**Background**

A maker of small household appliances wants a robot vacuum cleaner for flats with hard floors and low rugs. It will sell in the lower middle of the market, so cost counts in every piece, but its top must look good and resist scratches. The maker moulds its own housings and small gears, and buys in motors, blowers and batteries.

**Goals**

- 100,000 a year.
- Clean a floor in ordered lanes, not at random, in a path at least 140 mm wide, and along skirtings.
- Suction of 2,700 Pa at the blower, and room for 0.5 litre of dirt.
- Drive at 0.25 m/s or more.
- Run 2.5 hours on the lightest setting, and charge from flat in 6 hours.
- The owner empties it and clears hair from its brushes without tools, and can change the battery with a screwdriver.

**Constraints**

- The rigid body must turn round between chair legs 370 mm apart and pass under furniture 85 mm above the floor.
- Mass at most 3.5 kg.
- It crosses rug edges and door strips 5 mm high, stops at stairs, and notices a touch anywhere from straight ahead to the side.
- Use: an hour a day for five years, indoors, among dust and hair.
- It must use the maker's present dock, which gives 15 V and 0.5 A through two sprung contacts. They are 90 mm apart and touch the underside 45 mm behind the front edge, 13.5 mm above the floor. The dock sends an infrared beacon.
- It ships with its battery fitted and everything dead. IEC 60335-2-2 applies.
- The maker's gear moulds can't hold teeth finer than module 0.5. Assembly is by hand, without adhesives that need an oven.

---

**What the floor asks of it**

At 3 kg the robot weighs 29 N, and about 13 N stands on each drive wheel. The hardest drive case is a wheel that climbs a 5 mm strip. With a 69 mm tyre the strip's edge lies √(34.5² − 29.5²) = 18 mm ahead of the axle, so the wheel needs 13 N × 18 mm = 0.23 N m.

**A round body without a turret**

| Choice | Alternative | Why it loses |
|---|---|---|
| Round, 330 mm | Flat front with square corners | The corners sweep 1.41 times the width, so only 262 mm fits a 370 mm gap |
| Gyroscope and wheel encoders | Scanning lidar | A turret adds about 20 mm. Under an 85 mm limit that leaves 65 mm of body, less than the tyre |
| Mouth between the wheels | Mouth 60 mm ahead of them | When the caster, 112 mm ahead of the axle, climbs 5 mm, that mouth lifts 2.7 mm. Ours lies 6 mm from the axle and moves 0.3 mm |

The wheels set the height: tyre 69, wheel housing roof up to 71.9, deck from 72 to 74, glass to 77 mm. The toughened glass resists scratches but weighs 490 g, a sixth of the robot.

The dust bin fills the rear. Its 0.2 kg of dirt sits 104 mm behind the axle, a moment of 0.20 N m. The battery and blower therefore go ahead of the axle, where together they give the same moment back and keep the caster down.

**Wheels that keep pushing when the belly grounds**

The brush guard runs 4 mm above the floor, so a 5 mm strip can lift the body. Rigid wheels would then lose their grip. Each wheel sits on a swinging arm, 51.2 mm from pivot to axle, that drops 25°, or 21.6 mm. A spring of about 20 N pulls a lever 20.5 mm above the pivot, which gives 20 × 20.5 / 51.2 = 8 N at the tyre. That is less than the standing load, so the arm normally rests on a stop and the ride height stays fixed.

A motor in line with the wheel would reach 38 mm inboard of it and take about 34 mm from each side of the mouth, leaving some 90 of its 159 mm. Instead the motor lies on the arm's pivot, ahead of the mouth, and the gear train fills the arm.

**Three geared drives**

Four spur stages, module 0.5 to 0.7, give 60.4:1 in the wheel arms.

| Axis | Motor and gearing | Speed | Torque, estimated | Bearings |
|---|---|---|---|---|
| Wheel | Size 370, 60.4:1 | 83 rpm, 0.30 m/s | 0.10 N m running, 0.35 peak | Bronze bush inside the wheel, plain bore in the cover |
| Main roller | Size 385, 7.5:1 | About 1,100 rpm | 0.05, peak 0.14 | Ball bearing at the drive end, bush at the free end |
| Side brush | Size 370, 30.7:1 | About 165 rpm | 0.04, peak 0.15 | Flanged bush and felt seal |

The wheel's peak covers the 0.23 N m of the strip. The axle gear then carries 0.35 / 0.0112 = 31 N on teeth 6 mm wide, about 31 / (6 × 0.7 × 0.35) = 21 MPa in PA6, which yields at about 40 MPa when moist. Mating gears alternate between PA6 and acetal, because unlike plastics wear less on each other.

The roller's output gear has over 0.3 mm of room in its case. With less than 0.1 mm, run-out and the swelling of PA6 in damp air could make it rub. A boss inside the gearbox's cover holds 2 mm of the idler pin, of which the plain wall would hold less than 0.6 mm.

**A mouth that follows the floor**

The roller carries four rubber blades and four rows of tufts. A frame with bars and a scraper hangs on two pins in the guard, and a rug lifts it by up to 6°. The roller itself doesn't float.

The guard has three hooks in front and two spring latches behind. Once it is off, the roller slides 4.2 mm sideways out of its square socket and drops out. The side brush, on the right, sweeps a radius of 74 mm, past the rim and into the path of the mouth's end. It pulls off its snap.

**Air and dirt**

Air goes from the mouth into the bin, up through the filter, forward through a flat duct to the blower, and round the left wheel to slots in the rear wall. The dust chamber has about 185 cm² of floor and is 38 mm high; less the rise of its floor, it holds about 0.66 litre. Its lid carries the filter, so dirt isn't poured across the clean side.

Soft sponge gaskets seal the two ports. At 30% squeeze they press back with 12 kPa × 1,210 mm² = 15 N. Pushing the bin home squeezes them by about 40% and takes about 20 N; the latch then holds what remains after its play.

**Touch, stairs and dock**

Optical sensors alone can miss dark or glossy chair legs, so a sprung bumper covers the front half. Two hooks in V seats let it move 4 mm back, or 2.5 aside and 2.5 back, onto switches at ±35°. Three infrared sensors watch for stairs. Four more look outward, and their boards also receive the beacon.

The nose slopes at 11.5°, and two plated steel pads lie on it where the dock's contacts touch. The dock's 15 V is below the full pack's 16.7 V, so the charger has to step up. A plain one that gives 0.37 A would need 2.6 Ah / 0.37 A = 7 h, and more as the current tapers. Ours is a dearer, synchronous one that always draws all that the board leaves of the dock's 0.5 A. At 90% efficiency it gives 7.5 W × 0.9 / 15 V = 0.45 A, since the pack stands at about 15 V while it fills. For that the board must switch its sensors off and sleep between readings of the pack's thermistor: at 10 mA from 3.3 V it takes about 0.04 W. Awake, at 0.6 A, it would take 2 W, and the charge 39 / (5.5 × 0.9) = 7.9 h.

**Materials and processes**

| Pieces | Material | Process | What it asks of the shape |
|---|---|---|---|
| Chassis, shell, bumper, ducts, guard | ABS | Injection moulding | 0.6° draft, ribs of 1.7 mm, slides where side walls have holes or recesses |
| Bin | Smoked PC | Moulding, welding | Locating steps at the seams |
| Wheel and roller gearboxes | PA6-GF30 | Moulding | Walls of 1.6 mm round the gears |
| Gears | PA6, acetal | Moulding | Pin gates, lead-ins at the bores |
| Tyres, blades | TPE | Moulded over hub and core | Dovetails, sunk pads and rings |
| Axles, caster stem | Stainless steel, C10C | Cold heading | Knurls for the pressed joints |
| Charging pads, bumper spring | DC01, spring steel 301 | Stamping | Bent tabs, bent arms |
| Seals | Sponge, felt | Die cutting | Flat outlines |

At 100,000 a year the moulds pay for themselves. Motors, blower, pack, filter, bearings, switches and glass are bought.

**Leads, assembly and service**

One board lies over the front half, with keyed sockets. The wheel motors' leads leave about 9 mm from the pivot axis, so a full swing moves them less than 4 mm. Leads to the flanks and the main switch run round the wheel housings, clear of the tyres.

The chassis takes its stair sensors, pads, caster and main switch first, then the arms and their housings. The arm springs are hooked on last, through slots in the housings. Cleaning head, side drive, blower, duct and board follow from above. The bin slides in, and the shell goes on with eight screws from below, then the glass on tape and the bumper. Battery, roller, guard and side brush come last. One screw opens the battery door.

The pack is delivered in shipping mode, with its output off. The drives and sensors are therefore tested from a bench supply on the battery's lead, before the pack goes in. On the dock the board runs on the dock's 15 V, reads the pack's thermistor and turns the charger on; the charger's voltage at the pack's terminals ends the shipping mode.

**Check against the brief**

| Target | Verdict |
|---|---|
| Ordered lanes | To be tested; the gyroscope drifts over a long run, so its heading must be corrected along walls |
| Path of 140 mm; skirtings | Met, 153 mm of roller; skirtings on the right side only |
| 2,700 Pa | Met by the blower's rating; loss at the seals to be tested |
| 0.5 litre | Met, 0.66 |
| 0.25 m/s | Met, 0.30 |
| 2.5 h on the lightest setting | 37.4 Wh / 15 W = 2.5 h, with no reserve; to be tested. Full suction, at 46 W, lasts 49 minutes. Without the blower's 25 W that leaves 21 W, so a miss is likely unless the drives draw far less on the lightest setting. Their draw must be worked out, and the roller slowed or the pack enlarged, which lengthens the charge past 6 h |
| Charge in 6 h | To be tested, with hardly any reserve: the pack takes 2.6 × 15 = 39 Wh, for which the dock's 7.5 W would need 5.2 h even without losses. At 90% efficiency, and with the board asleep, it is 39 / (7.5 × 0.9) = 5.8 h before the taper. If the whole charge tests over 6 h, will the buyer accept that, or a stronger supply for the dock? |
| No tools; battery by screwdriver | Met: latches and snaps free the bin, guard and side brush; one screw holds the battery door |
| 370 mm gap, 85 mm height | Met, 333 mm swept and 77 mm |
| 3.5 kg | 3.0 kg budgeted; to be weighed |
| 5 mm strips | Torque is enough, 0.35 N m for 0.23; grip to be tested: the edge asks for a friction of 18 / 29.5 = 0.61, and a tyre that slips needs a softer TPE |
| Stairs | To be tested. Nothing looks behind, so it may reverse only over floor it has just crossed |
| Touch from ahead to the side | To be tested |
| Five years of use | To be tested; the brushed motors are the doubt: their makers must vouch for 5 × 365 = 1,825 h, or brushless ones replace them. At 15 W the pack also goes through 1,825 × 15 / 37.4 = 730 full charges; such cells usually last about 500, so it needs replacing at least once |
| Dock | Contacts met: pads 90 mm apart, 45 mm behind the front edge, 13.4 mm above the floor; homing to be tested |
| Ships dead | Met: the main switch cuts off all drives and logic, but alone it would leave the pack's lead, the board's input and the lead to the switch live. The pack's protection board therefore has a shipping mode, which keeps its output off until the robot first stands on the dock; the waking is to be tested |
| IEC 60335-2-2 | To be tested |
| Module 0.5, no ovens | Met: the finest teeth are module 0.5, and the adhesives are tape, hot-melt and solvent |
| Cost | Not costed; moulds and bought parts must be priced before release |

One more weak spot remains. Play in the bin's latch lets the gaskets relax after closing. The squeeze left at the most play must be worked out, and the hook thickened if the ports leak.

design.py (build123d, millimetres) builds the pieces and their assembly, and ends with product, the parts list, where each made piece names the folder of its shop programs. Its other words: bodies: what moves as one, the first standing still; joins: how the copies of a body hold; joints: a tree, each at 0 in the pose drawn; after: joints that move first; holds_by: the pair that keeps a setting, or hand, or load; stops: copies that meet at the end of a range; couples: gears, screws, belts and cables; followers: pushed along until they touch; rolls: how it runs on the floor; springs: their two ends; cables: drawn only; order: each copy with the way it comes from, and how far; show: about six seconds of the product at work; comes_out: pulls right out; along: threaded on before the wire is fixed; bends: pressed aside as the other moves; limbs: a latch, tab or flap that bends as part of its piece; yearly: how many are made in a year; spec: the ratings, loads, sizes and flows of such a product; turn: leaves its place by turning; drives: what moves each axis; tools: tool points with their payload. Part 1 of 4:

FILE: design.py
"""Round gyro-guided robot vacuum. It stands on its wheels and drives toward -y; +x is its left."""
import math
from functools import cache

from build123d import *


# ---------------------------------------------------------------- moulding and screws
DRAFT = 0.6  # degrees
WALL = 2.5
RIB = 1.7
PILOT, CLEAR, BOSS = 2.3, 3.2, 6  # for thread-forming screws 2.9
SMALL_PILOT, SMALL_CLEAR, SMALL_BOSS = 1.75, 2.4, 4.6  # for thread-forming screws 2.2
SIDES = (1, -1)  # left, right

# ---------------------------------------------------------------- body
BODY_R = 165
HEIGHT = 77
TOP_R = 161.3  # the side wall leans in to this radius
SKIRT_R, SKIRT_Z = 164.5, 17.5  # foot of the side wall behind the bumper
BELLY, FLAT_R, BELLY_RISE = 10, 122, 10.6  # flat underside, then a cone of so many degrees
RAMP_Y, RAMP = -100, 11.5  # the nose ramps up from here
STEP_R, LEDGE = 144.5, 19.7  # ledge that the bumper strip slides under
FRONT_R, FRONT_TOP = 154.5, 62  # chassis wall behind the bumper
FRONT = [(-190, 25), (-140, 3), (140, 3), (190, 25), (190, -190), (-190, -190)]  # the part of the plan that the bumper covers
BAY_Y, BAY_X, BAY_ANGLE, BAY_TOP = 52.7, 68, 37.2, 68  # bin bay: front wall, half its length, flare of the side walls
BAY = [(-BAY_X, BAY_Y), (BAY_X, BAY_Y), (190, BAY_Y + (190 - BAY_X) * math.tan(math.radians(BAY_ANGLE))), (190, 200), (-190, 200),
       (-190, BAY_Y + (190 - BAY_X) * math.tan(math.radians(BAY_ANGLE)))]
DECK, DECK_T, PLATE_R, REAR_LINTEL, SPRUE_HOLE = 74, 2, 144.5, 69, 10  # top shell under the glass plate
RECESS_R = PLATE_R + 1.2  # room round the glass
SHELL_POSTS = [(45.6, -139.8), (-45.6, -139.8), (119, -78), (-126.5, -80), (147, 12.8), (-147, 12.8), (122, 85), (-122, 85)]
POST_TOP, POST_BORE = FRONT_TOP, 7.5
LABEL_AT, LABEL_SIZE = (30, -51), (70, 50)
GROOVE_W = 3.6  # curved groove behind the left wheel
LEDGE_PANELS, LEDGE_RIBS = [(12, 16.2), (37.5, 42), (83.8, 88)], [(-58, 2.4), (-54.6, 1.6)]  # shallow panels between two angles; y and width of ribs
REBATE_X, REBATE_Y = -87.8, (-16, 42.5)  # shallow step beside the guard
VENT_Y, VENT_Z = range(48, 74, 5), (44, 59)  # exhaust slots in the left rear wall
MAIN_ANGLE, MAIN_R, MAIN_Z, MAIN_CUTOUT = -112, 154, 48, (19.2, 13)  # main switch behind a window in the right rear wall; panel cut-out of a KCD1 rocker
BUTTON_AT, BUTTON_D, BUTTON_TRAVEL, BUTTON_PLAY = (0, -100), 18, 0.25, 0.4  # start button

# ---------------------------------------------------------------- bumper
BUMPER_TRAVEL, BUMPER_SIDE = 4, 2.5  # it gives straight back, or so far aside and as far back
BUMPER_PLAN = [(-190, 14), (-140, -6), (140, -6), (190, 14), (190, -190), (-190, -190)]
LIP_Z, LIP_TOP, BUMPER_R = 20.4, 28.5, 163.5
BAND_Z, BAND_END, BAND_T = (40.5, 65.5), -17, 2  # dark window band
FLANGE_R = 149
STRIP_R, STRIP_Z = (152, 161.7), (17.1, 19.4)
STRIP_SCREW_R, STRIP_ANGLES = 157.5, [s * a for a in (8.9, 34.1, 62.1, 88.7) for s in SIDES]
BUMPER_BOSS_TOP = 27.5
PEG_X, PEG_Y, PEG_D, PEG_Z, PEG_ARM_Z = 62, -130, 4, 29.5, (34, 39)  # two hooks, which the spring draws into V seats behind the chassis wall
BUFFER_W, BUFFER_Z = 5, 42  # ribs that pass a knock on to the chassis wall
BUFFERS = [(29.5, (0, BUMPER_TRAVEL)), (86, (BUMPER_SIDE, BUMPER_SIDE))]  # the angle of each, and the travel aside and back that it ends
BUMP_ANGLE, BUMP_R, BUMP_Z, BUMP_SLANT = 35, 149.6, 39.5, 6  # the bumper's wall presses a switch 1.8 of its 1.9 in a knock from ahead to abeam
LEAF_L, LEAF_W, LEAF_T, LEAF_Z, LEAF_SCREW_X = 80, 6.5, 0.3, 34, 5  # return spring
LEAF_KNEE, LEAF_BEND, LEAF_FREE = 8, 2.5, 5  # its arms sit at 2.5 degrees and are bent 5 further: 1.5 N at rest, 3.7 N pressed

# ---------------------------------------------------------------- sensors, pads, battery
SENSOR_L, SENSOR_W, SENSOR_H, SENSOR_BOARD_T = 30, 7.4, 5.5, 1
SENSOR_PLAN = [(-SENSOR_L / 2, -SENSOR_W / 2, 3.2), (SENSOR_L / 2, -SENSOR_W / 2, 3.2), (SENSOR_L / 2, SENSOR_W / 2, 1.3), (-SENSOR_L / 2, SENSOR_W / 2, 1.3)]
CLIFF_R, CLIFF_Z, CLIFF_ANGLES = 149.5, LEDGE, (0, 77.7, -77.7)
CLIFF_SOCKET, EYE_SOCKET = (10.8, 0.6), (-9, 0.1)  # JST SH sockets on the backs of the sensors
EYE_R, EYE_ANGLES = 153.3, (0, 45, -45, -79)  # obstacle and wall sensors behind the band, each with a receiver of the dock's beacon
PAD_X, PAD_Y, PAD_W, PAD_L, PAD_T, PAD_TAB = 45, -120, 16, 21, 0.4, 8
DOOR_AT, DOOR_W, DOOR_L, DOOR_T = (-47.5, -65.5), 43, 77, 2
DOOR_SCREW, DOOR_TABS = (-21.5, -65.5), (-84, -47)
PACK_W, PACK_L, PACK_Z = 37.6, 72, 13.4  # four 18650 cells, two by two
PACK_PAD = (18, 50, 2)  # foam on the door, squeezed by 30%
PLUG_WINDOW, PLUG_KERB = (-60, -35, -68, -32), 56  # in the bay's roof: the pack is plugged outside, and plug and slack are stowed here
PLUG_AT, PLUG_SIZE = (-43, -51), (10, 22, 7)  # a mated wire-to-wire pair, Micro-Fit 3.0 with three poles
SWITCH_PITCH, SWITCH_T, SWITCH_HINGE, SWITCH_REACH, SWITCH_LIFT, SWITCH_SWING = 6.5, 5.8, (-5.4, 5.3), 10.8, 12.5, 10.5
SWITCH_SCREW, SWITCH_PIN = (-SWITCH_PITCH / 2, 0), (SWITCH_PITCH / 2, 0)
SWITCH_HOLE, SWITCH_PILOT = 2.05, 1.6  # the holes of a D2F switch, 2 +0.12, take a screw of 2 and a pin of 1.9

# ---------------------------------------------------------------- caster
CASTER_Y, CASTER_WELL, CASTER_RIM, CASTER_ROOF, CASTER_TOP = -119, 49, 27, 35, 46
CASTER_TRAIL, CASTER_D, CASTER_W, CASTER_PIN, STEM_D = 8.5, 24, 21, 2.5, 4

# ---------------------------------------------------------------- drive wheels
TRACK, TYRE_D, TYRE_W, TREAD, BLOCKS, RIM_D = 219, 69, 15.5, 1.6, 18, 53
AXLE_Y, AXLE_Z, AXLE_D, AXLE_NECK = 1.3, TYRE_D / 2, 4, 3.5
WHEEL_STAGES = [(0.5, 11, 33), (0.5, 12, 32), (0.6, 12, 34), (0.7, 12, 32)]  # module, pinion, wheel: 60.4 to 1
SHAFT_X = [sum(m * (a + b) / 2 for m, a, b in WHEEL_STAGES[:k]) for k in range(5)]  # motor, three pins and axle, along the arm
ARM_L = SHAFT_X[-1]
PIVOT_Y, ARM_SWING = AXLE_Y - ARM_L, 25  # 21 of sprung travel
CASE_X, CASE_FLOOR, CASE_RIM, CASE_W, CASE_WALL = 118, 1.8, 14.6, 16.3, 1.6
CASE_ROOMS = [10.6, 9.3, 9.1, 11.4, 12.4]  # inside radius round each shaft
CASE_SCREWS = [(22.5, -12), (38.5, -13.7), (43, 12.6), (12.5, 12.4)]  # the last takes the spring's pull
SLEEVE_R, STUB_R, GEAR_PIN = 14, 3, 2
WELL_IN, WELL_MID, WELL_OUT, WELL_FRONT, WELL_STEP, WELL_REAR = 99.7, 120.5, 138, -38, 19, 39.2
WELL_TAIL = [(WELL_OUT, WELL_STEP), (WELL_MID, WELL_STEP), (WELL_MID, WELL_REAR), (WELL_IN, WELL_REAR)]
WHEEL_OPENING = [(WELL_IN, WELL_FRONT), (WELL_OUT, WELL_FRONT), *WELL_TAIL]
WELL = [(WELL_IN, -66), (121, -66), (123, -62.8), (134.5, -62.8), (WELL_OUT, -58.5), *WELL_TAIL]
HOOD_ROOF, HOOD_WALL, HOOD_SCREWS = 70.1, 1.8, [(127, -69), (93.5, -30), (108, 45.5)]
HOOD_EARS = [(127, -63.5), (99, -30), (108, 40)]  # where each screw's ear meets the wall
HOOD_EAR, HOOD_SPIGOT = 3.2, (4.6, 1.2)  # two of the three bosses locate a wheel housing
TYRE_RELIEF = 1.2  # the opening reaches so much further ahead of the tyre, which swings forward as it drops
LEAD_WAY = (-45, 63)  # y and z at which the switch's lead leaves a wheel housing
SPRING_X, SPRING_EYE, LEVER_TIP = 133.4, 20.5, 31  # arm spring and the lever it pulls
SPRING_Y = (PIVOT_Y + 3.9, 34)  # its ends; each hook reaches 2 further, into the lever and round a post of the chassis: 20 N, which is 7.9 N at the tyre and 5.3 N at full drop
ARM_SPRING = dict(wire=0.9, outer=7.2, active_coils=38, free_length=56, fitted_length=round(SPRING_Y[1] - SPRING_Y[0], 1))  # wound open, with no initial tension

# ---------------------------------------------------------------- cleaning head
ROLLER_X, ROLLER_Y, ROLLER_Z, ROLLER_R, ROLLER_L = 3, 7, 19, 18.9, 153
CORE_R, CORE_BORE, CORE_SEAT, BLADE_ROOT, BLADE_T, BLADE_SWEEP, BLADE_PHASE = 10, 10, 12.8, 7.3, 1.7, 4.5, 17
BLADE_KEYS, BLADE_NOTCH, END_KEY = (-47, -17, 17, 47), 11.3, (5, 4)  # pads at the blades' roots; radius of their notches; keys of the roller's ends
ROWS, TUFT_PITCH, TUFT_D, TUFT_ROOT, TUFT_TWIST, TUFT_PHASE = 4, 5, 2.2, 6.7, 1.1, 8
BAR_X = 29.5  # the mouth frame's bars, from the roller's middle
TUFTS = [(TUFT_PHASE + 360 / ROWS * row + TUFT_TWIST * TUFT_PITCH * abs(k), TUFT_PITCH * k) for row in range(ROWS) for k in range(-14, 15) if abs(k) != 6]
NOSE_X, NOSE_W, NOSE = (-72.5, 7, 86.5), 12, 2  # the guard's three front hooks, and their reach over the floor
GUARD_X, GUARD_Y, GUARD_Z = (-85.5, 97.5), (-19.5, 44.5), 4
INNER_X, INNER_Y, INNER_Z = (-81.3, 85.3), (-15, 36.5), 6.2
MOUTH_X, MOUTH_Y, SCRAPER_Y, SCRAPER_KNEE = (-77.5, 81.5), (-9.7, 23.2), 19.3, 24
FRAME_GAP, FRAME_HINGE, FRAME_SWING = 1.3, (-11.8, 9.9), 6  # the mouth frame floats in the guard: its bars rise 3.2 and its rear edge 5
RAMP_REAR, COLLAR_Z = 28.7, 16.3  # its rear wall slides in the roller housing, whose collar stops it
HINGE_PIN = (2, 8)  # of the mouth frame and of the bin's lid
LATCH_X, LATCH_W = (-53, 57), 15
STRIP_SCREWS = [(2 + 49 * k, 29.5) for k in (-1.5, -0.5, 0.5, 1.5)]
FLOOR = BELLY + WALL
TUNNEL_R, TUNNEL_X = 20.2, (-78.4, 85.6)  # roller housing
THROAT_X, THROAT_W, THROAT_Z, PORT_Y = 2, 84, (22.5, 37), 51.2
HEAD_SCREW, HEAD_POSTS, HEAD_POST_TOP = (-91.5, -20.8), [(74, -25), (-77, 49), (84, 49)], 21
ROLLER_STAGES = [(0.6, 13, 52), (0.8, 15, 28)]  # 7.5 to 1
DRIVE_X = -85.3  # inboard face of the roller gearbox
DRIVE_SHAFTS = [0, ROLLER_STAGES[1][0] * sum(ROLLER_STAGES[1][1:]) / 2, sum(m * (a + b) / 2 for m, a, b in ROLLER_STAGES)]  # above the roller's axis
DRIVE_ROOMS, DRIVE_DEPTH, DRIVE_PLATE = [12.3, 16.6, 11], 12.3, 1.8
DRIVE_SCREWS = [(DRIVE_SHAFTS[k], s * y) for k, y in ((1, 21.2), (2, 17.3)) for s in SIDES]
SQUARE, SQUARE_LEAD = 5.8, 0.9

# ---------------------------------------------------------------- side brush
BRUSH_AT, BRUSH_R, BRUSH_PHASE, HUB_R, HUB_Z = (-107.5, -87), 74, -5, 11.5, (12.5, 19.3)
DISH_R = (14.5, 30)
ARM_DROOP, ARM_END = 22, (25, 9.8)
SIDE_STAGES = [(0.5, 9, 60), (0.5, 10, 46)]  # 30.7 to 1
SIDE_BEND = -60  # the gear train turns by this at the middle gear
SIDE_PIN = (SIDE_STAGES[1][0] * sum(SIDE_STAGES[1][1:]) / 2, 0)
SIDE_MOTOR = tuple(p + SIDE_STAGES[0][0] * sum(SIDE_STAGES[0][1:]) / 2 * f(math.radians(SIDE_BEND)) for p, f in zip(SIDE_PIN, (math.cos, math.sin)))
SIDE_ROOMS = [((0, 0), 12.3), (SIDE_PIN, 15.9), (SIDE_MOTOR, 10.9)]
SIDE_FLOOR, SIDE_EAR, SIDE_RIM, SIDE_TOP = LEDGE + WALL, 31.6, 33.4, 35.2
SIDE_SCREWS = [(31.5, 12), (7.5, -20.5), (-10.5, 13.5)]

# ---------------------------------------------------------------- air path
FAN_AT, FAN_R, FAN_Z, FAN_EAR, FAN_INLET = (30, -38), 31, (42.5, 55.5), 36, 24
FAN_AIM, SPOUT_OFFSET, SPOUT_W, SPOUT_H, SPOUT_END = 69, 21, 18, 11, 36
EXHAUST_Z, EXHAUST_WALL, FAN_SLEEVE = (41.8, 60), 1.6, (4, 3.1, 4)
DUCT_Z, DUCT_WALL = (57, 67), 2
DUCT = [(THROAT_X + 44, PORT_Y), (THROAT_X - 44, PORT_Y), (THROAT_X - 44, 40, 10), (11, -58, 16), (50, -58, 17)]
DUCT_SCREWS = [(-39, 24), (53, 24)]
OUTLET_Z = (DUCT_Z[0] + DUCT_WALL, 66.7)

# ---------------------------------------------------------------- dust bin
BIN_GAP, BIN_WALL, BIN_SEAM, BIN_RIM, BIN_ROOF, BIN_TOP, BIN_LID = 0.3, 2.5, 22.5, 48, 50.5, 66.7, 2
FILTER_Z = BIN_ROOF + 1
# All foam seals are soft closed-cell EPDM sponge, 12 kPa at 30%: the ports' gaskets take 20 N, the lid 7 N and the filter 8 N.
SEAL_T, SEAL_H, SEAL_GAP = 3, 3, 2.2  # foam round the filter, squeezed by 26%
TAPE_W, TAPE_T, TAPE_BITE = 4, 2, 0.6  # foam under the lid, which a bead on the bin's rim squeezes by 30%
LID_HINGE, LID_HINGE_X, LID_SWING = (50.3, 49.5), 40, 110
KNUCKLE_W, KNUCKLE_TAIL = 6, 9  # the tails of the lid's two knuckles stop it when it is open
CATCH_X, CATCH_W, CATCH_Z, CATCH_FLOOR, CATCH_SWING = 28, 16, 43.6, 26, 4  # the lid's catch, in a recess beside the latch
WING_X, WING_Y, WING_Z, WING_FLARE = (100, 112), (52, 90), 18.1, 2  # guide tongues, and the flare of their slots
FILTER_Y, FILTER_W, FILTER_L, FILTER_H = 105, 108, 57, 11
KEEPER_Y, KEEPER_WELL, POCKET_X, POCKET_Y, RECESS_X = 153.5, 13, 17.2, 143.5, 41
THUMB_Z, LATCH_TRAVEL, HOOK_Y = 50, 3, 148.8
STRIKE_W, STRIKE_ANGLE, STRIKE_LAND, STRIKE_RIB_X = 26, 14, 1.1, 6  # ramp under the top shell's rim, which presses the hook down as the bin goes in
LATCH_SPRING = dict(wire=0.6, outer=9.4, active_coils=9, free_length=36, fitted_length=THUMB_Z - 2 - (BIN_SEAM + 2))

# ---------------------------------------------------------------- main board
BOARD_Z, BOARD_T = 55.5, 1.6
BOARD = [(-66, -73, 2), (92, -73, 2), (92, -107, 2), (68, -133, 2), (-66, -133, 2)]
BOARD_SCREWS = [(17, -128), (-17, -128), (-17, -87), (76, -90)]
BOARD_REST = (-52, -96)
TACT_H = 5
SOCKETS = {  # x, y, turn and poles of each keyed socket
    "right wheel": (-54, -77.5, 0, 6), "right drop": (-42, -77.5, 0, 2), "battery": (-31.3, -80, 0, 3), "roller": (-20, -77.5, 0, 2), "bin": (-11, -77.5, 0, 2),
    "fan": (52, -77.5, 0, 4), "left drop": (65, -77.5, 0, 2), "left wheel": (79, -77.5, 0, 6), "left cliff": (87.5, -99, 90, 4), "main switch": (-32.3, -95, 0, 2),
    "right eye": (-61.5, -88, 90, 5), "side brush": (-61.5, -98.5, 90, 2), "right cliff": (-61.5, -108, 90, 4), "wall eye": (-61.5, -120.5, 90, 5),
    "right bump": (-37, -128.5, 0, 2), "right pad": (-28, -128.5, 0, 2), "front cliff": (-7, -128.5, 0, 4), "front eye": (6, -128.5, 0, 5),
    "left pad": (26, -128.5, 0, 2), "left bump": (34, -128.5, 0, 2), "left eye": (45, -128.5, 0, 5)}


# ================================================================ drafted features
def outline(points, grow=0.0, z=0.0):
    """A closed wire through corners (x, y) or (x, y, radius), moved outward by grow."""
    corners = [Vector(p[0], p[1], z) for p in points]
    count = len(corners)
    hand = math.copysign(1, sum(corners[k - 1].cross(corners[k]).Z for k in range(count)))
    arcs = []
    for k, corner in enumerate(corners):
        come, go = (corner - corners[k - 1]).normalized(), (corners[(k + 1) % count] - corner).normalized()
        tip = corner + (come + go).cross(Vector(0, 0, hand)) * (grow / (1 + come.dot(go)))
        radius = points[k][2] + grow * math.copysign(1, hand * come.cross(go).Z) if len(points[k]) > 2 else 0
        half = math.acos(come.dot(go)) / 2
        reach = radius * math.tan(half)
        arcs.append((tip - come * reach, tip + (go - come).normalized() * (radius / math.cos(half) - radius), tip + go * reach))
    edges = []
    for k, (start, middle, end) in enumerate(arcs):
        if (end - start).length > 1e-6:
            edges.append(Edge.make_three_point_arc(start, middle, end))
        edges.append(Edge.make_line(end, arcs[(k + 1) % count][0]))
    return Wire(edges)


def prism(points, z0, z1, draft=DRAFT, grow=0.0):
    """The outline at z0, narrowing toward z1 by the draft."""
    solid = Solid.extrude(Face(outline(points, grow, z0)), (0, 0, z1 - z0))
    walls = [face for face in solid.faces() if abs(face.normal_at().Z) < 0.5]
    return solid.draft(walls, Plane((0, 0, z0), z_dir=(0, 0, z1 - z0)), draft) if draft else solid


def prism_x(points, x0, x1, draft=0.0, grow=0.0):
    """The same along x, from corners (y, z)."""
    return prism(points, x0, x1, draft, grow).transform_shape(Plane.YZ.reverse_transform)


def prism_y(points, y0, y1, draft=0.0, grow=0.0):
    """The same along y, from corners (x, z)."""
    return prism(points, -y0, -y1, draft, grow).transform_shape(Plane.XZ.reverse_transform)


def rod(start, end, d, draft=0.0):
    """A round pin or hole of diameter d at its start."""
    way = Vector(end) - Vector(start)
    plane = Plane(origin=start, z_dir=way)
    if not draft:
        return Solid.make_cylinder(d / 2, way.length, plane)
    return Solid.make_cone(d / 2, d / 2 - way.length * math.tan(math.radians(draft)), way.length, plane)


def post(at, d, z0, z1, draft=DRAFT):
    return rod((*at, z0), (*at, z1), d, draft)


def bore(at, d, z0, z1):
    return post(at, d, z0, z1, 0)


def lead_in(at, d, z, way, size=0.3):
    """A chamfer at the mouth of a hole that runs up (1) or down (-1) from z."""
    return post(at, d + 2 * size, z, z + way * (size + 0.1), 45)


def lip(at, r, z0, z1, toward, reach):
    """A tapered arc that locates a cover inside a round wall of radius r: the part that lies beyond reach in one direction."""
    ring = post((0, 0), 2 * r - 0.2, z0, z1, 8) - bore((0, 0), 2 * r - 2.8, z0, z1)
    return Pos(*at) * Rot(0, 0, toward) * (ring & prism(span(reach, r, -r, r), z0, z1, 0))


def turned(points, at=(0, 0)):
    """A solid of revolution about z from corners (r, z)."""
    section = Face(outline(points)).transform_shape(Plane.YZ.reverse_transform)
    return Solid.revolve(section, 360, Axis.Z).translate((*at, 0))


def span(x0, x1, y0, y1, r=0):
    return [(x, y, r) if r else (x, y) for x, y in ((x0, y0), (x1, y0), (x1, y1), (x0, y1))]


def rect(at, w, h, r=0):
    return span(at[0] - w / 2, at[0] + w / 2, at[1] - h / 2, at[1] + h / 2, r)


def fin(points, x, thickness, z0, z1):
    """A drafted rib at x, from corners (y, z); it has its full thickness at z0."""
    return prism_x(points, x - thickness, x + thickness) & prism(rect((x, 0), thickness, 2 * BODY_R), z0, z1)


def link(a, b, w):
    """A bar of width w from one point to another."""
    side = (Vector(b) - Vector(a)).normalized().cross(Vector(0, 0, w / 2))
    return [(p.X, p.Y) for p in (Vector(a) + side, Vector(b) + side, Vector(b) - side, Vector(a) - side)]


def handed(points, side):
    return [(side * p[0], *p[1:]) for p in points]


def rim(angle, r):
    """The point at radius r, so many degrees to the left of straight ahead."""
    return r * math.sin(math.radians(angle)), -r * math.cos(math.radians(angle))


def moved(at, by):
    return at[0] + by[0], at[1] + by[1]


def tan(degrees):
    return math.tan(math.radians(degrees))


def gear_outline(module, teeth, shift, phase, z, thinning=0.06):
    """Involute teeth of 20 degrees, one of them pointing along phase."""
    pitch = module * teeth / 2
    base = pitch * math.cos(math.radians(20))
    tip = pitch + module * (1 + shift - max(shift, 0) * 0.6)
    root = pitch - module * (1.25 - shift)
    involute = lambda r: math.tan(math.acos(base / r)) - math.acos(base / r)
    half = lambda r: (module * (math.pi / 2 + 2 * shift * tan(20)) - thinning) / (2 * pitch) + involute(pitch) - involute(max(r, base))
    low = max(base, root)
    point = lambda r, angle: Vector(r * math.cos(angle), r * math.sin(angle), z)
    edges = []
    for k in range(teeth):
        centre, after = (math.radians(phase + 360 * n / teeth) for n in (k, k + 1))
        for way in (-1, 1):
            edges.append(Edge.make_three_point_arc(*(point(r, centre + way * half(r)) for r in (low, (low + tip) / 2, tip))))
            if low > root:
                edges.append(Edge.make_line(point(root, centre + way * half(low)), point(low, centre + way * half(low))))
        edges.append(Edge.make_line(point(tip, centre - half(tip)), point(tip, centre + half(tip))))
        edges.append(Edge.make_line(point(root, centre + half(low)), point(root, after - half(low))))
    return Face(Wire(edges))


def pinion_teeth(stage, z0, z1, toward=0):
    """The small gear of a stage, with a tooth toward its mate."""
    module, small, _ = stage
    return Solid.extrude(gear_outline(module, small, (17 - small) / 17, toward, z0), (0, 0, z1 - z0))


def wheel_teeth(stage, z0, z1, toward=180):
    """The large gear of a stage, with a gap toward its mate."""
    module, small, large = stage
    return Solid.extrude(gear_outline(module, large, (small - 17) / 17, toward + 180 / large, z0), (0, 0, z1 - z0))


def ratio(stage):
    return stage[2] / stage[1]


# ================================================================ the skin
def side_r(z):
    """Radius of the rear side wall."""
    return SKIRT_R + (TOP_R - SKIRT_R) * (z - SKIRT_Z) / (HEIGHT - SKIRT_Z)


def bumper_r(z):
    return BUMPER_R + (TOP_R - BUMPER_R) * (z - LIP_TOP) / (HEIGHT - LIP_TOP)


def side_cone(inset, z0=0, z1=HEIGHT + 5):
    return turned([(0, z0), (side_r(z0) - inset, z0), (side_r(z1) - inset, z1), (0, z1)])


@cache
def above_belly(lift):
    """All that lies above the flat and conical underside, lifted by so much."""
    z = BELLY + lift
    return turned([(0, z), (FLAT_R, z), (180, z + (180 - FLAT_R) * tan(BELLY_RISE)), (180, 95), (0, 95)])


@cache
def above_nose(lift):
    z = BELLY + lift
    return above_belly(lift) - prism_x([(RAMP_Y + 20, z - 20 * tan(RAMP)), (-190, z + (RAMP_Y + 190) * tan(RAMP)), (-190, 0), (RAMP_Y + 20, 0)], -190, 190)


@cache
def above_floor(lift):
    """The same with the bumper's ledge and the side brush's dish."""
    r, z = STEP_R - lift * 2 / 3, LEDGE + lift
    ledge = turned([(r - 1.5, 0), (r, z), (185, z), (185, 0)]) & prism(FRONT, 0, 30, grow=lift * 2 / 3 + 0.2)
    flare = (DISH_R[1] - DISH_R[0]) / (LEDGE - BELLY)
    dish = turned([(0, z), (DISH_R[0], z), (DISH_R[0] + flare * 15, z - 15), (0, z - 15)], BRUSH_AT)
    return above_nose(lift) - ledge - dish


def cliff_place(angle):
    return Rot(0, 0, angle) * Pos(0, -CLIFF_R, 0)


def pad_place(side):
    return Location((side * PAD_X, PAD_Y, BELLY + (RAMP_Y - PAD_Y) * tan(RAMP)), (-RAMP, 0, 0))


def door_plan(reach):
    """The battery door, with its ear ending at x = reach."""
    (x0, y0), _, (x1, y1), _ = rect(DOOR_AT, DOOR_W, DOOR_L)
    y = DOOR_SCREW[1]
    return [(x0, y0, 2), (x1, y0, 2), (x1, y - 5.5), (reach, y - 5.5, 5.3), (reach, y + 5.5, 5.3), (x1, y + 5.5), (x1, y1, 2), (x0, y1, 2)]


BUMP_SEATS = [Rot(0, 0, s * BUMP_ANGLE) * Location((0, -BUMP_R, BUMP_Z), (0, 0, 180 + s * BUMP_SLANT)) for s in SIDES]
BUMP_SWITCHES = [BUMP_SEATS[0], BUMP_SEATS[1] * Location((0, 0, SWITCH_T), (0, 180, 0))]  # both levers point ahead
MAIN_SWITCH = Rot(0, 0, MAIN_ANGLE) * Location((0, -MAIN_R, MAIN_Z), (90 - DRAFT, 0, 0))
BOSS_POCKETS = [moved(rim(a, STRIP_SCREW_R), (-3.5 * math.sin(math.radians(a)), 4.5)) for a in STRIP_ANGLES]


def switch_posts(place, foot):
    """A screw's boss and a post with a pin, which carry a 13 x 6 microswitch and reach down by foot."""
    return [place * shape for shape in (post(SWITCH_SCREW, SMALL_BOSS, 0, -foot, -DRAFT), post(SWITCH_PIN, 3.4, 0, -foot, -DRAFT), turned([(0, 0), (0.95, 0), (0.95, 2.7), (0.65, 3), (0, 3)], SWITCH_PIN))]


def switch_pilot(place):
    return place * pilot(SWITCH_SCREW, SWITCH_PILOT, 0, -4.8)


def chassis_pockets():
    """Rooms that open downward: for the bumper's bosses and the cliff sensors."""
    return ([post(at, 10.6, 15, BUMPER_BOSS_TOP + 0.8) for at in BOSS_POCKETS]
            + [cliff_place(a) * prism(SENSOR_PLAN, CLIFF_Z - 5, CLIFF_Z + SENSOR_H + SENSOR_BOARD_T, grow=0.1) for a in CLIFF_ANGLES])


def battery_room():
    return prism(rect(DOOR_AT, DOOR_W - 3.6, DOOR_L - 3.4, 2), BELLY, PACK_Z + PACK_W)


def door_recess():
    return prism(door_plan(-13), 5, 30, 0, 0.25) - above_nose(DOOR_T)


def wing(side, play):
    """One of the bin's guide tongues, which taper toward the front."""
    return prism_y(handed(span(*WING_X, WING_Z, BIN_SEAM), side), WING_Y[1], WING_Y[0] - 5 * play, DRAFT, play)


def wing_slot(side):
    """Its slot in the chassis, with a flared mouth in the bay's slanting wall."""
    def mouth(depth, grow):
        corners = span(WING_X[0] - grow, WING_X[1] + grow, WING_Z - grow, BIN_SEAM + grow)
        return Face(Wire.make_polygon([(side * x, BAY_Y + (x - BAY_X) * tan(BAY_ANGLE) - depth, z) for x, z in corners]))

    return wing(side, 0.2) + Solid.make_loft([mouth(3.5, 0).outer_wire(), mouth(0, WING_FLARE).outer_wire()], ruled=True) + Solid.extrude(mouth(0, WING_FLARE), (0, 110, 0))


def peg_seat(side):
    """A right-angled V for one of the bumper's hooks, tied to the front wall."""
    apex = PEG_Y - PEG_D / math.sqrt(2)
    half = [(6, apex + 6), (7.4, apex + 4.6), (1, apex - 1.8), (1, apex - 7.2)]
    return prism([(side * PEG_X + x, y) for x, y in [(0, apex), *half, *handed(half[::-1], -1)]], PEG_ARM_Z[0] - 0.5, 5, -DRAFT)


def spring_post(side):
    """A wall between two gussets; an arm spring hooks over the sill of its slot."""
    x, y, z = side * SPRING_X, SPRING_Y[1], AXLE_Z + SPRING_EYE
    gusset = [(WELL_STEP + 1, 5), (y + 2, 5), (y + 2, z + 3), (y - 2, z + 3), (WELL_STEP + 3, AXLE_Z - 1), (WELL_STEP + 1, AXLE_Z - 1)]
    wall = prism(span(x - 5.9, x + 5.9, y, y + 2.2), z + 3, 5, -DRAFT) - prism(rect((x, y), 1.6, 8), z - 0.45, z + 4, -DRAFT)
    return [wall, *[fin(gusset, x + s * 5, 2.6, 5, z + 4) for s in SIDES]]


def main_panel():
    """The main switch snaps into a notch of this panel."""
    (w, h), top = MAIN_CUTOUT, MAIN_Z + MAIN_CUTOUT[1] / 2 + 1
    y, x = -MAIN_R + (top - MAIN_Z) * tan(DRAFT), w / 2 + 5
    panel = prism([(-x, y), (x, y), (x, y + 6), (x - RIB, y + 6), (x - RIB, y + RIB), (RIB - x, y + RIB), (RIB - x, y + 6), (-x, y + 6)], top, 5, -DRAFT)
    return Rot(0, 0, MAIN_ANGLE) * (panel - prism(rect((0, y), w, 8), MAIN_Z - h / 2, top + 1, -DRAFT))


LEAF = Location((0, -FRONT_R, LEAF_Z), (90 - DRAFT, 0, 0))


def leaf_pilots():
    return [LEAF * bore((s * LEAF_SCREW_X, 0), SMALL_PILOT, 3, -7) for s in SIDES]


def pilot(at, d, z0, z1):
    """A drafted hole for a thread-forming screw, of diameter d halfway down."""
    return post(at, d + abs(z1 - z0) * tan(DRAFT), z0, z1)


def floor_ribs():
    """Ends and height of the ribs that stiffen the floor."""
    low, tall, front = 38, 50, -71.5  # under the blower, and under the board
    across = [((x0, y), (x1, y), top) for x0, x1, y, top in ((-26, 10, FAN_AT[1], low), (50, 66, FAN_AT[1], low), (-26, 89, front, tall), (-26, 130, -88.5, tall), (23.5, 112, -108, tall))]
    along = [((x, front), (x, y), low) for x, y in ((-6, -26), (17, -54), (41.5, -55), (66, FAN_AT[1]))] + [((108, -66.9), (108, -88.5), 32)]
    along += [((x, front), (x, y), tall) for x, y in ((-6, -94), (17, -100), (41.5, -108), (66, -108), (88, -108))]
    rear = [(*handed(ends, s), 32) for s in SIDES for ends in (((121.5, 35.1), (160, 35.1)), ((121.5, 56), (155, 56)), ((121.5, 40), (121.5, 81)), ((108, 47), (108, 82)))]  # the last guides the bin
    return across + along + rear + [(rim(-41, FRONT_R - 1), rim(-41, FRONT_R - 8), tall), ((140, 46), (140, 66), EXHAUST_Z[0] - 0.3)]


def webs():
    """Ends, width and height of the webs that tie posts to the nearest wall."""
    ties = [(SHELL_POSTS[0], (48, -146), 9, POST_TOP), (SHELL_POSTS[4], (153.5, 8.5), 9, POST_TOP), (SHELL_POSTS[4], (139, 12.8), 9, AXLE_Z), ((135, -65.5), (143, -53), 7, AXLE_Z)]
    ties += [(at, to, 5, AXLE_Z) for at, to in zip(HOOD_SCREWS, HOOD_EARS)] + [(HOOD_SCREWS[0], (120, -65), 5, AXLE_Z)]
    return [(*handed((a, b), s), width, top) for a, b, width, top in ties for s in SIDES]

@cache
def make_chassis():
    front = prism(FRONT, 0, 80, grow=0.2)
    lean = (FRONT_TOP - LEDGE) * tan(DRAFT)
    beyond_wall = turned([(FRONT_R, 0), (FRONT_R, LEDGE), (FRONT_R - lean, FRONT_TOP), (FRONT_R - lean, 80), (186, 80), (186, 0)])
    plan = side_cone(WALL + 0.15) - (beyond_wall & prism(FRONT, 0, 80, -DRAFT, -0.5)) - prism(BAY, 0, 80, -DRAFT, -0.1)
    pack_roof = PACK_Z + PACK_W + 2
    cliff_roof = CLIFF_Z + SENSOR_H + SENSOR_BOARD_T + 1.8
    side_screws = [moved(BRUSH_AT, at) for at in SIDE_SCREWS]
    fan_screws = [moved(FAN_AT, (s * FAN_EAR, 0)) for s in SIDES]
    hood_screws = [at for s in SIDES for at in handed(HOOD_SCREWS, s)]
    spigots = [at for s in SIDES for at in handed(HOOD_SCREWS[::2], s)]
    bosses = [(at, top) for places, top in ((hood_screws, AXLE_Z), (HEAD_POSTS, HEAD_POST_TOP), (fan_screws, FAN_Z[0] + 2 - FAN_SLEEVE[2])) for at in places]
    small_bosses = [(at, top) for places, top in ((side_screws, SIDE_EAR), (BOARD_SCREWS, BOARD_Z), ([DOOR_SCREW], 21)) for at in places]
    stop_y, stop_z = PIVOT_Y + SHAFT_X[1] * math.cos(math.radians(ARM_SWING)), AXLE_Z - SHAFT_X[1] * math.sin(math.radians(ARM_SWING)) - CASE_ROOMS[1] - CASE_WALL
    with BuildPart() as chassis:
        # walls: behind the bumper, inside the top shell's skirt, round the bin bay and the wheel wells
        add(turned([(FRONT_R - WALL - 0.3, 5), (FRONT_R - WALL + 0.3, FRONT_TOP), (170, FRONT_TOP), (170, 5)]) & prism(FRONT, 0, 80, grow=2.9))
        add([Rot(0, 0, s * BUMP_ANGLE) * prism(rect((0, -FRONT_R), 15, 8), BUMP_Z - 0.5, FRONT_TOP + 1, -DRAFT) for s in SIDES], mode=Mode.SUBTRACT)
        add(turned([(158.7, 5), (159, 32), (170, 32), (170, 5)]) - front)
        add(prism(BAY, 5, BAY_TOP, grow=WALL + 0.6))
        add([prism(handed(WELL, s), 5, AXLE_Z, grow=2.25) for s in SIDES])
        add([prism(link(a, b, width), 5, top) for a, b, width, top in webs()])
        add([prism(handed(WELL, s), 5, AXLE_Z + 1, -DRAFT, -0.1) for s in SIDES], mode=Mode.SUBTRACT)
        add([prism(handed(span(122, 130, stop_y - 1.2, stop_y + 1.2), s), 5, stop_z) for s in SIDES])  # ledges that end the arms' drop
        add([prism(link(a, b, RIB), top, 5, -DRAFT) for a, b, top in floor_ribs()])
        add(post(FAN_AT, 43, 5, FAN_Z[0] - 4) - post(FAN_AT, 37.6, 5, FAN_Z[0], -DRAFT) - prism(span(0, 60, GUARD_Y[0] - 4.2, 0), 5, 50, -DRAFT))  # shields the fan motor's noise
        # housings for caster, battery, cliff sensors and the bumper's bosses
        add(post((0, CASTER_Y), CASTER_WELL + 2 * WALL, 5, CASTER_ROOF + WALL))
        add(prism(rect(DOOR_AT, DOOR_W + 1.2, DOOR_L + 1.4, 4), 5, pack_roof))
        add(prism(span(*PLUG_WINDOW, 3), pack_roof - 1, PLUG_KERB, grow=RIB))
        add(prism(door_plan(-12), 5, 30, grow=2.2) - above_nose(DOOR_T + 2))
        add([post(at, 14, 15, BUMPER_BOSS_TOP + 2.5) for at in BOSS_POCKETS])
        # posts and bosses
        add([post(at, 11.4, 5, POST_TOP) for at in SHELL_POSTS] + [post(HEAD_SCREW, 10, 5, FLOOR + 2)])
        add([post(at, BOSS, top, 5, -DRAFT) for at, top in bosses] + [post(at, SMALL_BOSS, top, 5, -DRAFT) for at, top in small_bosses])
        add([post((0, CASTER_Y), 8.4, CASTER_ROOF, CASTER_TOP), post(BOARD_REST, 4, pack_roof - 1, BOARD_Z)])
        add([post(at, HOOD_SPIGOT[0], AXLE_Z, AXLE_Z + HOOD_SPIGOT[1], 10) for at in spigots])
        add([shape for place in BUMP_SEATS for shape in switch_posts(place, 25)])
        add([place * prism(link(at, moved(at, (0, 3.4)), w), -0.6, -25, -DRAFT) for place in BUMP_SEATS for at, w in ((SWITCH_SCREW, SMALL_BOSS - 0.4), (SWITCH_PIN, 3))])  # webs to the wall
        add([main_panel(), *map(peg_seat, SIDES), *spring_post(1), *spring_post(-1)])
        add(above_floor(WALL / 2), mode=Mode.INTERSECT)
        add(above_floor(0) - above_floor(WALL))
        add(plan, mode=Mode.INTERSECT)
        add([cliff_place(a) * prism(SENSOR_PLAN, LEDGE, cliff_roof, grow=1.7) for a in CLIFF_ANGLES])
        add(prism(span(-LEAF_KNEE, LEAF_KNEE, -FRONT_R - 0.08, -FRONT_R + 4.65), cliff_roof - 0.1, LEAF_Z + 4))  # flat seat of the bumper spring
        add(prism(span(-12, 12, -FRONT_R - 2.2, -FRONT_R + 1), LEDGE, LEDGE + 2, 0))  # tab ahead of the front cliff sensor
        add([prism(handed(span(120, 150, y - w / 2, y + w / 2), s), LEDGE + 0.1, LEDGE - 1.5, 15) & turned(span(STEP_R - 1, STRIP_R[0] - BUMPER_TRAVEL, 0, 30)) for s in SIDES for y, w in LEDGE_RIBS])
        add([prism([(0, 0), rim(s * a, 170), rim(s * b, 170)], LEDGE, LEDGE + 0.4, 0) - bore((0, 0), 2 * STEP_R + 0.6, 0, 30) for s in SIDES for a, b in LEDGE_PANELS], mode=Mode.SUBTRACT)
        add([pad_place(s) * prism(rect((0, 0), PAD_W + 5, PAD_L + 5, 5), 1, -0.8, 12) for s in SIDES])
        # openings in the underside
        add(prism(span(REBATE_X, GUARD_X[0] + 1, *REBATE_Y), BELLY - 0.1, BELLY + 0.5, 30), mode=Mode.SUBTRACT)
        add([prism(handed(WHEEL_OPENING, s), 5, AXLE_Z + 1, -DRAFT, -0.1) for s in SIDES], mode=Mode.SUBTRACT)
        add([prism(handed(span(WELL_IN + 1, CASE_X + 0.5, WELL_FRONT - TYRE_RELIEF, WELL_FRONT + 1), s), 5, 20, 0) for s in SIDES], mode=Mode.SUBTRACT)
        add([prism(span(*GUARD_X, *GUARD_Y, 0.8), 5, FLOOR + 1, 0), prism(span(DRIVE_X - DRIVE_DEPTH - 0.05, DRIVE_X + 1, ROLLER_Y - 12.7, ROLLER_Y + 12.7), 5, AXLE_Z + 1, -DRAFT)], mode=Mode.SUBTRACT)
        add([prism(rect((x, GUARD_Y[1] + 3), LATCH_W + 1.6, 7, 1), 5, BELLY + 1.1, 0) for x in LATCH_X], mode=Mode.SUBTRACT)
        add([post((0, CASTER_Y), CASTER_WELL, BELLY - 1, CASTER_ROOF), post((0, CASTER_Y), STEM_D + 0.06, CASTER_ROOF, CASTER_TOP, -DRAFT)], mode=Mode.SUBTRACT)
        add([door_recess(), battery_room(), prism(span(*PLUG_WINDOW, 3), pack_roof - 3, PLUG_KERB + 1, -DRAFT), bore(BRUSH_AT, 12.4, 15, SIDE_FLOOR + 1)], mode=Mode.SUBTRACT)
        add(post(moved(DOOR_SCREW, (4.6, 0)), 12, BELLY - 0.2, BELLY + 1.1, 55), mode=Mode.SUBTRACT)  # for a fingernail
        door_edge = DOOR_AT[0] - DOOR_W / 2
        add([prism(span(door_edge + x, door_edge + 3.5, y - 4.3, y + 4.3), z, top, draft) for y in DOOR_TABS for x, z, top, draft in ((-3.5, FLOOR, pack_roof + 1, -DRAFT), (-0.25, BELLY, FLOOR, 0))], mode=Mode.SUBTRACT)
        add(chassis_pockets() + [cliff_place(a) * prism(rect(CLIFF_SOCKET, 7.2, 4.6, 0.5), CLIFF_Z + SENSOR_H, LEAF_Z + 5, -DRAFT) for a in CLIFF_ANGLES], mode=Mode.SUBTRACT)
        add([cliff_place(a) * prism(rect((0, SENSOR_W / 2 + 0.1), 11, 2.2), CLIFF_Z - 5, CLIFF_Z + 1.2, 0) for a in CLIFF_ANGLES], mode=Mode.SUBTRACT)  # a blade prises a sensor out here
        add([pad_place(s) * prism(rect((0, 0), PAD_W + 0.3, PAD_L + 0.3, 3), -0.3, -2, -12) for s in SIDES], mode=Mode.SUBTRACT)
        add([prism(rect((s * PAD_X, PAD_Y + 0.15), PAD_W + 0.3, PAD_TAB + 0.6), 5, 19, 0) for s in SIDES], mode=Mode.SUBTRACT)
        (x0, y0), _, (x1, y1), _ = rect(LABEL_AT, *LABEL_SIZE)
        add(prism([(x0, y0, 2), (x1, y0, 2), (x1, y1 - 5), (x1 - 5, y1), (x0, y1, 2)], BELLY - 0.1, BELLY + 0.3, 55), mode=Mode.SUBTRACT)
        groove = turned([(FLAT_R + s * (GROOVE_W / 2 + BELLY - z), z) for s, z in ((-1, BELLY - 1), (1, BELLY - 1), (1, BELLY + 1.1), (-1, BELLY + 1.1))])
        add(groove & prism(span(80, 130, WELL_REAR - 1, 90), 0, 20, 0), mode=Mode.SUBTRACT)
        # notches in the walls
        add([rod((s * x0, PIVOT_Y, AXLE_Z), (s * x1, PIVOT_Y, AXLE_Z), 2 * r + 0.3) for s in SIDES for x0, x1, r in ((96, 101, SLEEVE_R), (137, 141, STUB_R))], mode=Mode.SUBTRACT)
        add([Rot(0, 0, a) * prism(rect((0, -EYE_R), SENSOR_L + 0.1, 8), FRONT_TOP - SENSOR_W, FRONT_TOP + 1, -DRAFT) for a in EYE_ANGLES], mode=Mode.SUBTRACT)
        add([prism(rect((s * PEG_X, PEG_Y - 11), PEG_D + 2 * BUMPER_SIDE + 2, 11), PEG_ARM_Z[0] - 0.5, FRONT_TOP + 1, -DRAFT) for s in SIDES], mode=Mode.SUBTRACT)
        add([prism(rect((THROAT_X, BAY_Y), THROAT_W + 14, 8), FLOOR, BAY_TOP + 1, -DRAFT), *map(wing_slot, SIDES), *leaf_pilots(), *map(switch_pilot, BUMP_SEATS)], mode=Mode.SUBTRACT)
        # screw holes
        add([post(at, POST_BORE, BELLY, POST_TOP - WALL) for at in SHELL_POSTS] + [bore(HEAD_SCREW, 6.4, 5, FLOOR)], mode=Mode.SUBTRACT)
        add([bore(at, CLEAR, 5, POST_TOP + 1) for at in (*SHELL_POSTS, HEAD_SCREW)], mode=Mode.SUBTRACT)
        add([pilot(at, PILOT, top + HOOD_SPIGOT[1] * (at in spigots), max(top - 20, FLOOR)) for at, top in bosses], mode=Mode.SUBTRACT)
        add([pilot(at, SMALL_PILOT, top, top - (15 if top > 40 else 8)) for at, top in small_bosses[:-1]] + [pilot(DOOR_SCREW, SMALL_PILOT, BELLY + DOOR_T, 19)], mode=Mode.SUBTRACT)
    return chassis.part


def vent_slots():
    return [prism_x(span(y - 1.4, y + 1.4, *VENT_Z, 1.3), 170, math.sqrt(157 ** 2 - y ** 2), DRAFT, 0.1) for y in VENT_Y]


def switch_window():
    return prism_x(rect((rim(MAIN_ANGLE, side_r(MAIN_Z) - WALL)[1], MAIN_Z), 22, 18, 3), -170, -135, DRAFT)


def shell_front():
    return prism(FRONT, 0, 80, -DRAFT, -0.5)


def shell_bay():
    return prism(BAY, 0, REAR_LINTEL, grow=0.5)


def strike_ramp():
    """The room under the ramp, from the latch's catch out through the rim."""
    start, floor = HOOK_Y + STRIKE_LAND, REAR_LINTEL - 1
    mouth = REAR_LINTEL + (BODY_R - start) * math.tan(math.radians(STRIKE_ANGLE))
    slope = prism_x([(start, floor), (190, floor), (190, mouth), (BODY_R, mouth), (start, REAR_LINTEL)], -STRIKE_W, STRIKE_W)
    return slope & prism(span(-STRIKE_W / 2, STRIKE_W / 2, PLATE_R, 200), floor, HEIGHT, 5)


@cache
def shell_blank():
    under, edge = DECK - DECK_T, FRONT_R - 0.9
    with BuildPart() as shell:
        # rear half: side wall and raised rim
        add(turned([(SKIRT_R - WALL, SKIRT_Z), (SKIRT_R, SKIRT_Z), (TOP_R, HEIGHT, 1.2), (RECESS_R + 0.05, HEIGHT), (RECESS_R, under), (RECESS_R + 1.75, under),
                    (RECESS_R + 1.8, HEIGHT - WALL), (side_r(HEIGHT - WALL) - WALL, HEIGHT - WALL)]))
        add(turned([(RECESS_R + 1, under), (FRONT_R - WALL, under), (FRONT_R - WALL + 0.2, FRONT_TOP), (side_r(FRONT_TOP) - 1, FRONT_TOP), (TOP_R - 1, HEIGHT - 1), (RECESS_R + 1, HEIGHT - 1)])
            & prism(FRONT, 0, 80, -DRAFT, 1.5))
        add([shell_front(), shell_bay()], mode=Mode.SUBTRACT)
        # front half: a short skirt under the bumper; the deck
        add(turned([(PLATE_R, under), (edge - 2.1, under), (edge - 1.8, FRONT_TOP), (edge + 0.3, FRONT_TOP), (edge, DECK), (PLATE_R, DECK)]) & prism(FRONT, 0, 80, -DRAFT, 0.5))
        add(bore((0, 0), 2 * RECESS_R + 1, under, DECK))
        add([post(at, 6.4, POST_TOP, under + 1, -DRAFT) for at in SHELL_POSTS])
        add([post(at, 6.4, POST_TOP, HEIGHT - 1, -DRAFT) - bore((0, 0), 2 * RECESS_R + 2, 0, HEIGHT) for at in SHELL_POSTS if at[1] > 0])
        # the latch's catch and ramp, and ribs that hold the ducts and the main switch down
        add(prism(span(-12, 12, HOOK_Y + 0.3, HOOK_Y + 2.6), HEIGHT - 1, REAR_LINTEL))
        add([prism(rect((s * STRIKE_RIB_X, (HOOK_Y + TOP_R) / 2), 1.4, TOP_R - HOOK_Y - WALL), HEIGHT - 1, REAR_LINTEL) for s in SIDES])
        add(strike_ramp(), mode=Mode.SUBTRACT)
        add(prism(rect(FAN_AT, 1.4, 24), under + 0.5, DUCT_Z[1] + DUCT_WALL))
        add(prism(rect((125, 58), 1.4, 20), under + 0.5, EXHAUST_Z[1] + EXHAUST_WALL + 0.3))
        add(Rot(0, 0, MAIN_ANGLE) * prism(rect((0, 10.5 - MAIN_R), 12, 1.6), under + 0.5, MAIN_Z + MAIN_CUTOUT[1] / 2 + 0.1))
        add([pilot(at, PILOT, POST_TOP, under) for at in SHELL_POSTS] + [bore(BUTTON_AT, BUTTON_D + 0.5, under - 1, HEIGHT)], mode=Mode.SUBTRACT)
        add([*vent_slots(), switch_window()], mode=Mode.SUBTRACT)
    return shell.part


def make_top_shell():
    with BuildPart() as shell:
        add(shell_blank())
        add(bore((0, 0), SPRUE_HOLE, DECK - DECK_T, DECK), mode=Mode.SUBTRACT)  # the sprue is drilled out
    return shell.part


def make_top_glass():
    with BuildPart() as glass:
        add(bore((0, 0), 2 * PLATE_R, DECK, HEIGHT))
        add(bore(BUTTON_AT, BUTTON_D + 2.5, DECK, HEIGHT), mode=Mode.SUBTRACT)
        chamfer(glass.edges().group_by(Axis.Z)[-1], 0.4)
    return glass.part


@cache
def make_button():  # it is its own light guide
    r, under, foot = BUTTON_D / 2, DECK - DECK_T - BUTTON_PLAY, BOARD_Z + BOARD_T + TACT_H
    with BuildPart() as button:
        add(turned([(0, foot), (1.7, foot), (1.9, HEIGHT - 1.8), (r - 1.6, HEIGHT - 1.8), (r - 1.5, under - 1.5), (r + 2, under - 1.5), (r + 2, under), (r, under), (r - 0.1, HEIGHT, 0.6), (0, HEIGHT)]))
    return button.part


def band_room(gap):
    """The recess of the window band, smaller by gap."""
    (z0, z1), out = BAND_Z, 4
    flare = (out + BAND_T) * tan(10)
    ring = turned([(bumper_r(z0) - BAND_T, z0 + 0.3 + gap), (bumper_r(z0) + out, z0 + 0.3 + gap - flare), (bumper_r(z1) + out, z1 - 0.3 - gap + flare), (bumper_r(z1) - BAND_T, z1 - 0.3 - gap)])
    return ring & prism_x([(-180, z0 - 9), (BAND_END - 9, z0 - 1.5), (BAND_END, z0 + 2, 3), (BAND_END, z1 - 2, 3), (BAND_END - 9, z1 + 1.5), (-180, z1 + 9)], -180, 180, grow=-gap)


def band_ports():
    """Openings behind the band; each receiver of the beacon sees 45 degrees or more to either side."""
    ports = [(-20, 20), (96, 128), (-128, -96), (-170, -150)]
    return [prism_y(span(x0, x1, FRONT_TOP - SENSOR_W - 1, FRONT_TOP + 1), BAND_END - 1, -180) for x0, x1 in ports]


@cache
def make_bumper():
    z0, z1 = BAND_Z[0] - 1.5, DECK + 0.15
    with BuildPart() as bumper:
        add(turned([(STRIP_R[1] + 0.2, SKIRT_Z), (STRIP_R[1] + 1.2, SKIRT_Z), (BODY_R, LIP_Z), (BODY_R - 0.15, LIP_TOP - 0.4), (BUMPER_R, LIP_TOP), (TOP_R, HEIGHT, 1.2), (FLANGE_R, HEIGHT),
                    (FLANGE_R, z1 + 0.15), (bumper_r(z1) - 3.3, z1), (bumper_r(z0) - 3.3, z0), (bumper_r(z0 - 1) - 2.2, z0 - 1)]))
        add(prism(BUMPER_PLAN, SKIRT_Z - 1, HEIGHT + 1), mode=Mode.INTERSECT)
        add([band_room(0), *band_ports()], mode=Mode.SUBTRACT)
        for angle in STRIP_ANGLES:
            at = rim(angle, STRIP_SCREW_R)
            add([post(at, 5.2, BUMPER_BOSS_TOP, STRIP_Z[1]), prism(link(at, rim(angle, BUMPER_R - 1), 2.4), BUMPER_BOSS_TOP, STRIP_Z[1])])
        for s in SIDES:
            arm = prism(span(s * PEG_X - 2.25, s * PEG_X + 2.25, -BODY_R, PEG_Y + 2.25, 2.1), *PEG_ARM_Z[::-1]) & bore((0, 0), 2 * BUMPER_R - 3, 0, HEIGHT)
            add([arm, post((s * PEG_X, PEG_Y), PEG_D, PEG_ARM_Z[0], PEG_Z + 0.6), post((s * PEG_X, PEG_Y), PEG_D - 0.1, PEG_Z + 0.6, PEG_Z, 45)])
            for angle, (aside, back) in BUFFERS:
                wall = post((s * aside, -back), 2 * FRONT_R, LEDGE, HEIGHT)  # the chassis, as the pressed bumper meets it
                add((Rot(0, 0, s * angle) * prism(rect((0, -FRONT_R - 4), BUFFER_W, 6), z1 + 1, BUFFER_Z) & side_cone(3.1)) - wall)
        add([pilot(rim(a, STRIP_SCREW_R), SMALL_PILOT, STRIP_Z[1], BUMPER_BOSS_TOP - 1.3) for a in STRIP_ANGLES], mode=Mode.SUBTRACT)
    return bumper.part


@cache
def make_bumper_window():
    with BuildPart() as window:
        add(band_room(0.1))
        add(turned([(0, LIP_TOP), (BUMPER_R, LIP_TOP), (TOP_R, HEIGHT), (0, HEIGHT)]), mode=Mode.INTERSECT)
    return window.part


@cache
def make_bumper_strip():
    z0, z1 = STRIP_Z
    with BuildPart() as strip:
        add(turned(span(*STRIP_R, z0, z1)))
        add(prism(BUMPER_PLAN, z0, z1, 0), mode=Mode.INTERSECT)
        for angle in CLIFF_ANGLES:  # the side notches leave room ahead for the bumper's travel
            x0, x1 = -16 - BUMPER_TRAVEL * (angle > 0), 16 + BUMPER_TRAVEL * (angle < 0)
            add(cliff_place(angle) * prism(span(x0, x1, -9 if not angle else -7.8, 8, 3), z0, z1, 0), mode=Mode.SUBTRACT)
        add(bore(moved(BRUSH_AT, (0, -1.5)), 34, z0, z1), mode=Mode.SUBTRACT)
        with Locations(*[Location((*rim(a, STRIP_SCREW_R), z0), (180, 0, 0)) for a in STRIP_ANGLES]):
            CounterBoreHole(SMALL_CLEAR / 2, 2.3, 1.3, z1 - z0)
    return strip.part


@cache
def make_bumper_spring():
    with BuildPart() as leaf:
        rise = (LEAF_L / 2 - LEAF_KNEE) * tan(LEAF_BEND)
        back = [(-LEAF_L / 2, rise), (-LEAF_KNEE, 0), (LEAF_KNEE, 0), (LEAF_L / 2, rise)]
        add(prism_y(back + [(x, z + LEAF_T) for x, z in back[::-1]], -LEAF_W, LEAF_W))
        add(prism(rect((0, 0), LEAF_L, LEAF_W, 1.5), -1, 5, 0), mode=Mode.INTERSECT)
        add([bore((s * LEAF_SCREW_X, 0), SMALL_CLEAR, -1, 1) for s in SIDES], mode=Mode.SUBTRACT)
    return leaf.part


def make_battery_pad():
    with BuildPart() as pad:
        with BuildSketch():
            RectangleRounded(*PACK_PAD[:2], 2)
        extrude(amount=PACK_PAD[2])
    return pad.part


@cache
def make_battery_door():
    edge = DOOR_AT[0] - DOOR_W / 2
    with BuildPart() as door:
        add(prism(door_plan(-16.5), 5, 20, 0))
        add(above_nose(0) - above_nose(DOOR_T), mode=Mode.INTERSECT)
        add([prism_y([(edge, BELLY + 1), (edge + 1.7, BELLY + 1), (edge + 1.7, FLOOR + 1.6), (edge - 2, FLOOR + 1.6), (edge - 2, FLOOR + 0.05), (edge, FLOOR + 0.05)], y - 4, y + 4) for y in DOOR_TABS])
        with Locations(Location((*DOOR_SCREW, BELLY), (180, 0, 0))):
            CounterBoreHole(SMALL_CLEAR / 2, 2.4, 1, DOOR_T)
    return door.part


@cache
def make_sensor_window():
    with BuildPart() as window:
        add(prism(SENSOR_PLAN, 0, SENSOR_H))
        add(prism(SENSOR_PLAN, SENSOR_H, 1.1, grow=-1.15), mode=Mode.SUBTRACT)
        add(prism_y([(-0.8, -0.1), (0.8, -0.1), (0, 0.45)], -SENSOR_W, SENSOR_W), mode=Mode.SUBTRACT)
    return window.part


SCREEN = (4.8, 5, 1)  # black rubber between emitter and receiver


@cache
def make_sensor_screen():
    with BuildPart() as screen:
        with BuildSketch():
            RectangleRounded(*SCREEN[:2], 0.5)
        extrude(amount=SCREEN[2])
    return screen.part


@cache
def make_sensor_board():
    with BuildPart() as board:
        add(prism(SENSOR_PLAN, 0, SENSOR_BOARD_T, 0, -0.2))
    return board.part


def make_eye_board():  # the same blank, with a receiver of the dock's beacon
    return make_sensor_board()


PAD_BEND, PAD_RELIEF, PAD_FOLD, PAD_TIP = 0.4, 0.6, 3.2, 6.4  # inside radius, reliefs, heights of the tabs' folds and of their ends


def pad_elbow(side, centre, radius, toward):
    """A quarter bend of a tab about (x, z), in the quadrant toward (x, z)."""
    ends = [(side * centre[0], y, centre[1]) for y in (-PAD_TAB / 2, PAD_TAB / 2)]
    quadrant = handed(span(centre[0], centre[0] + toward[0], centre[1], centre[1] + toward[1]), side)
    return (rod(*ends, 2 * (radius + PAD_T)) - rod(*ends, 2 * radius)) & prism_y(quadrant, -PAD_TAB, PAD_TAB)
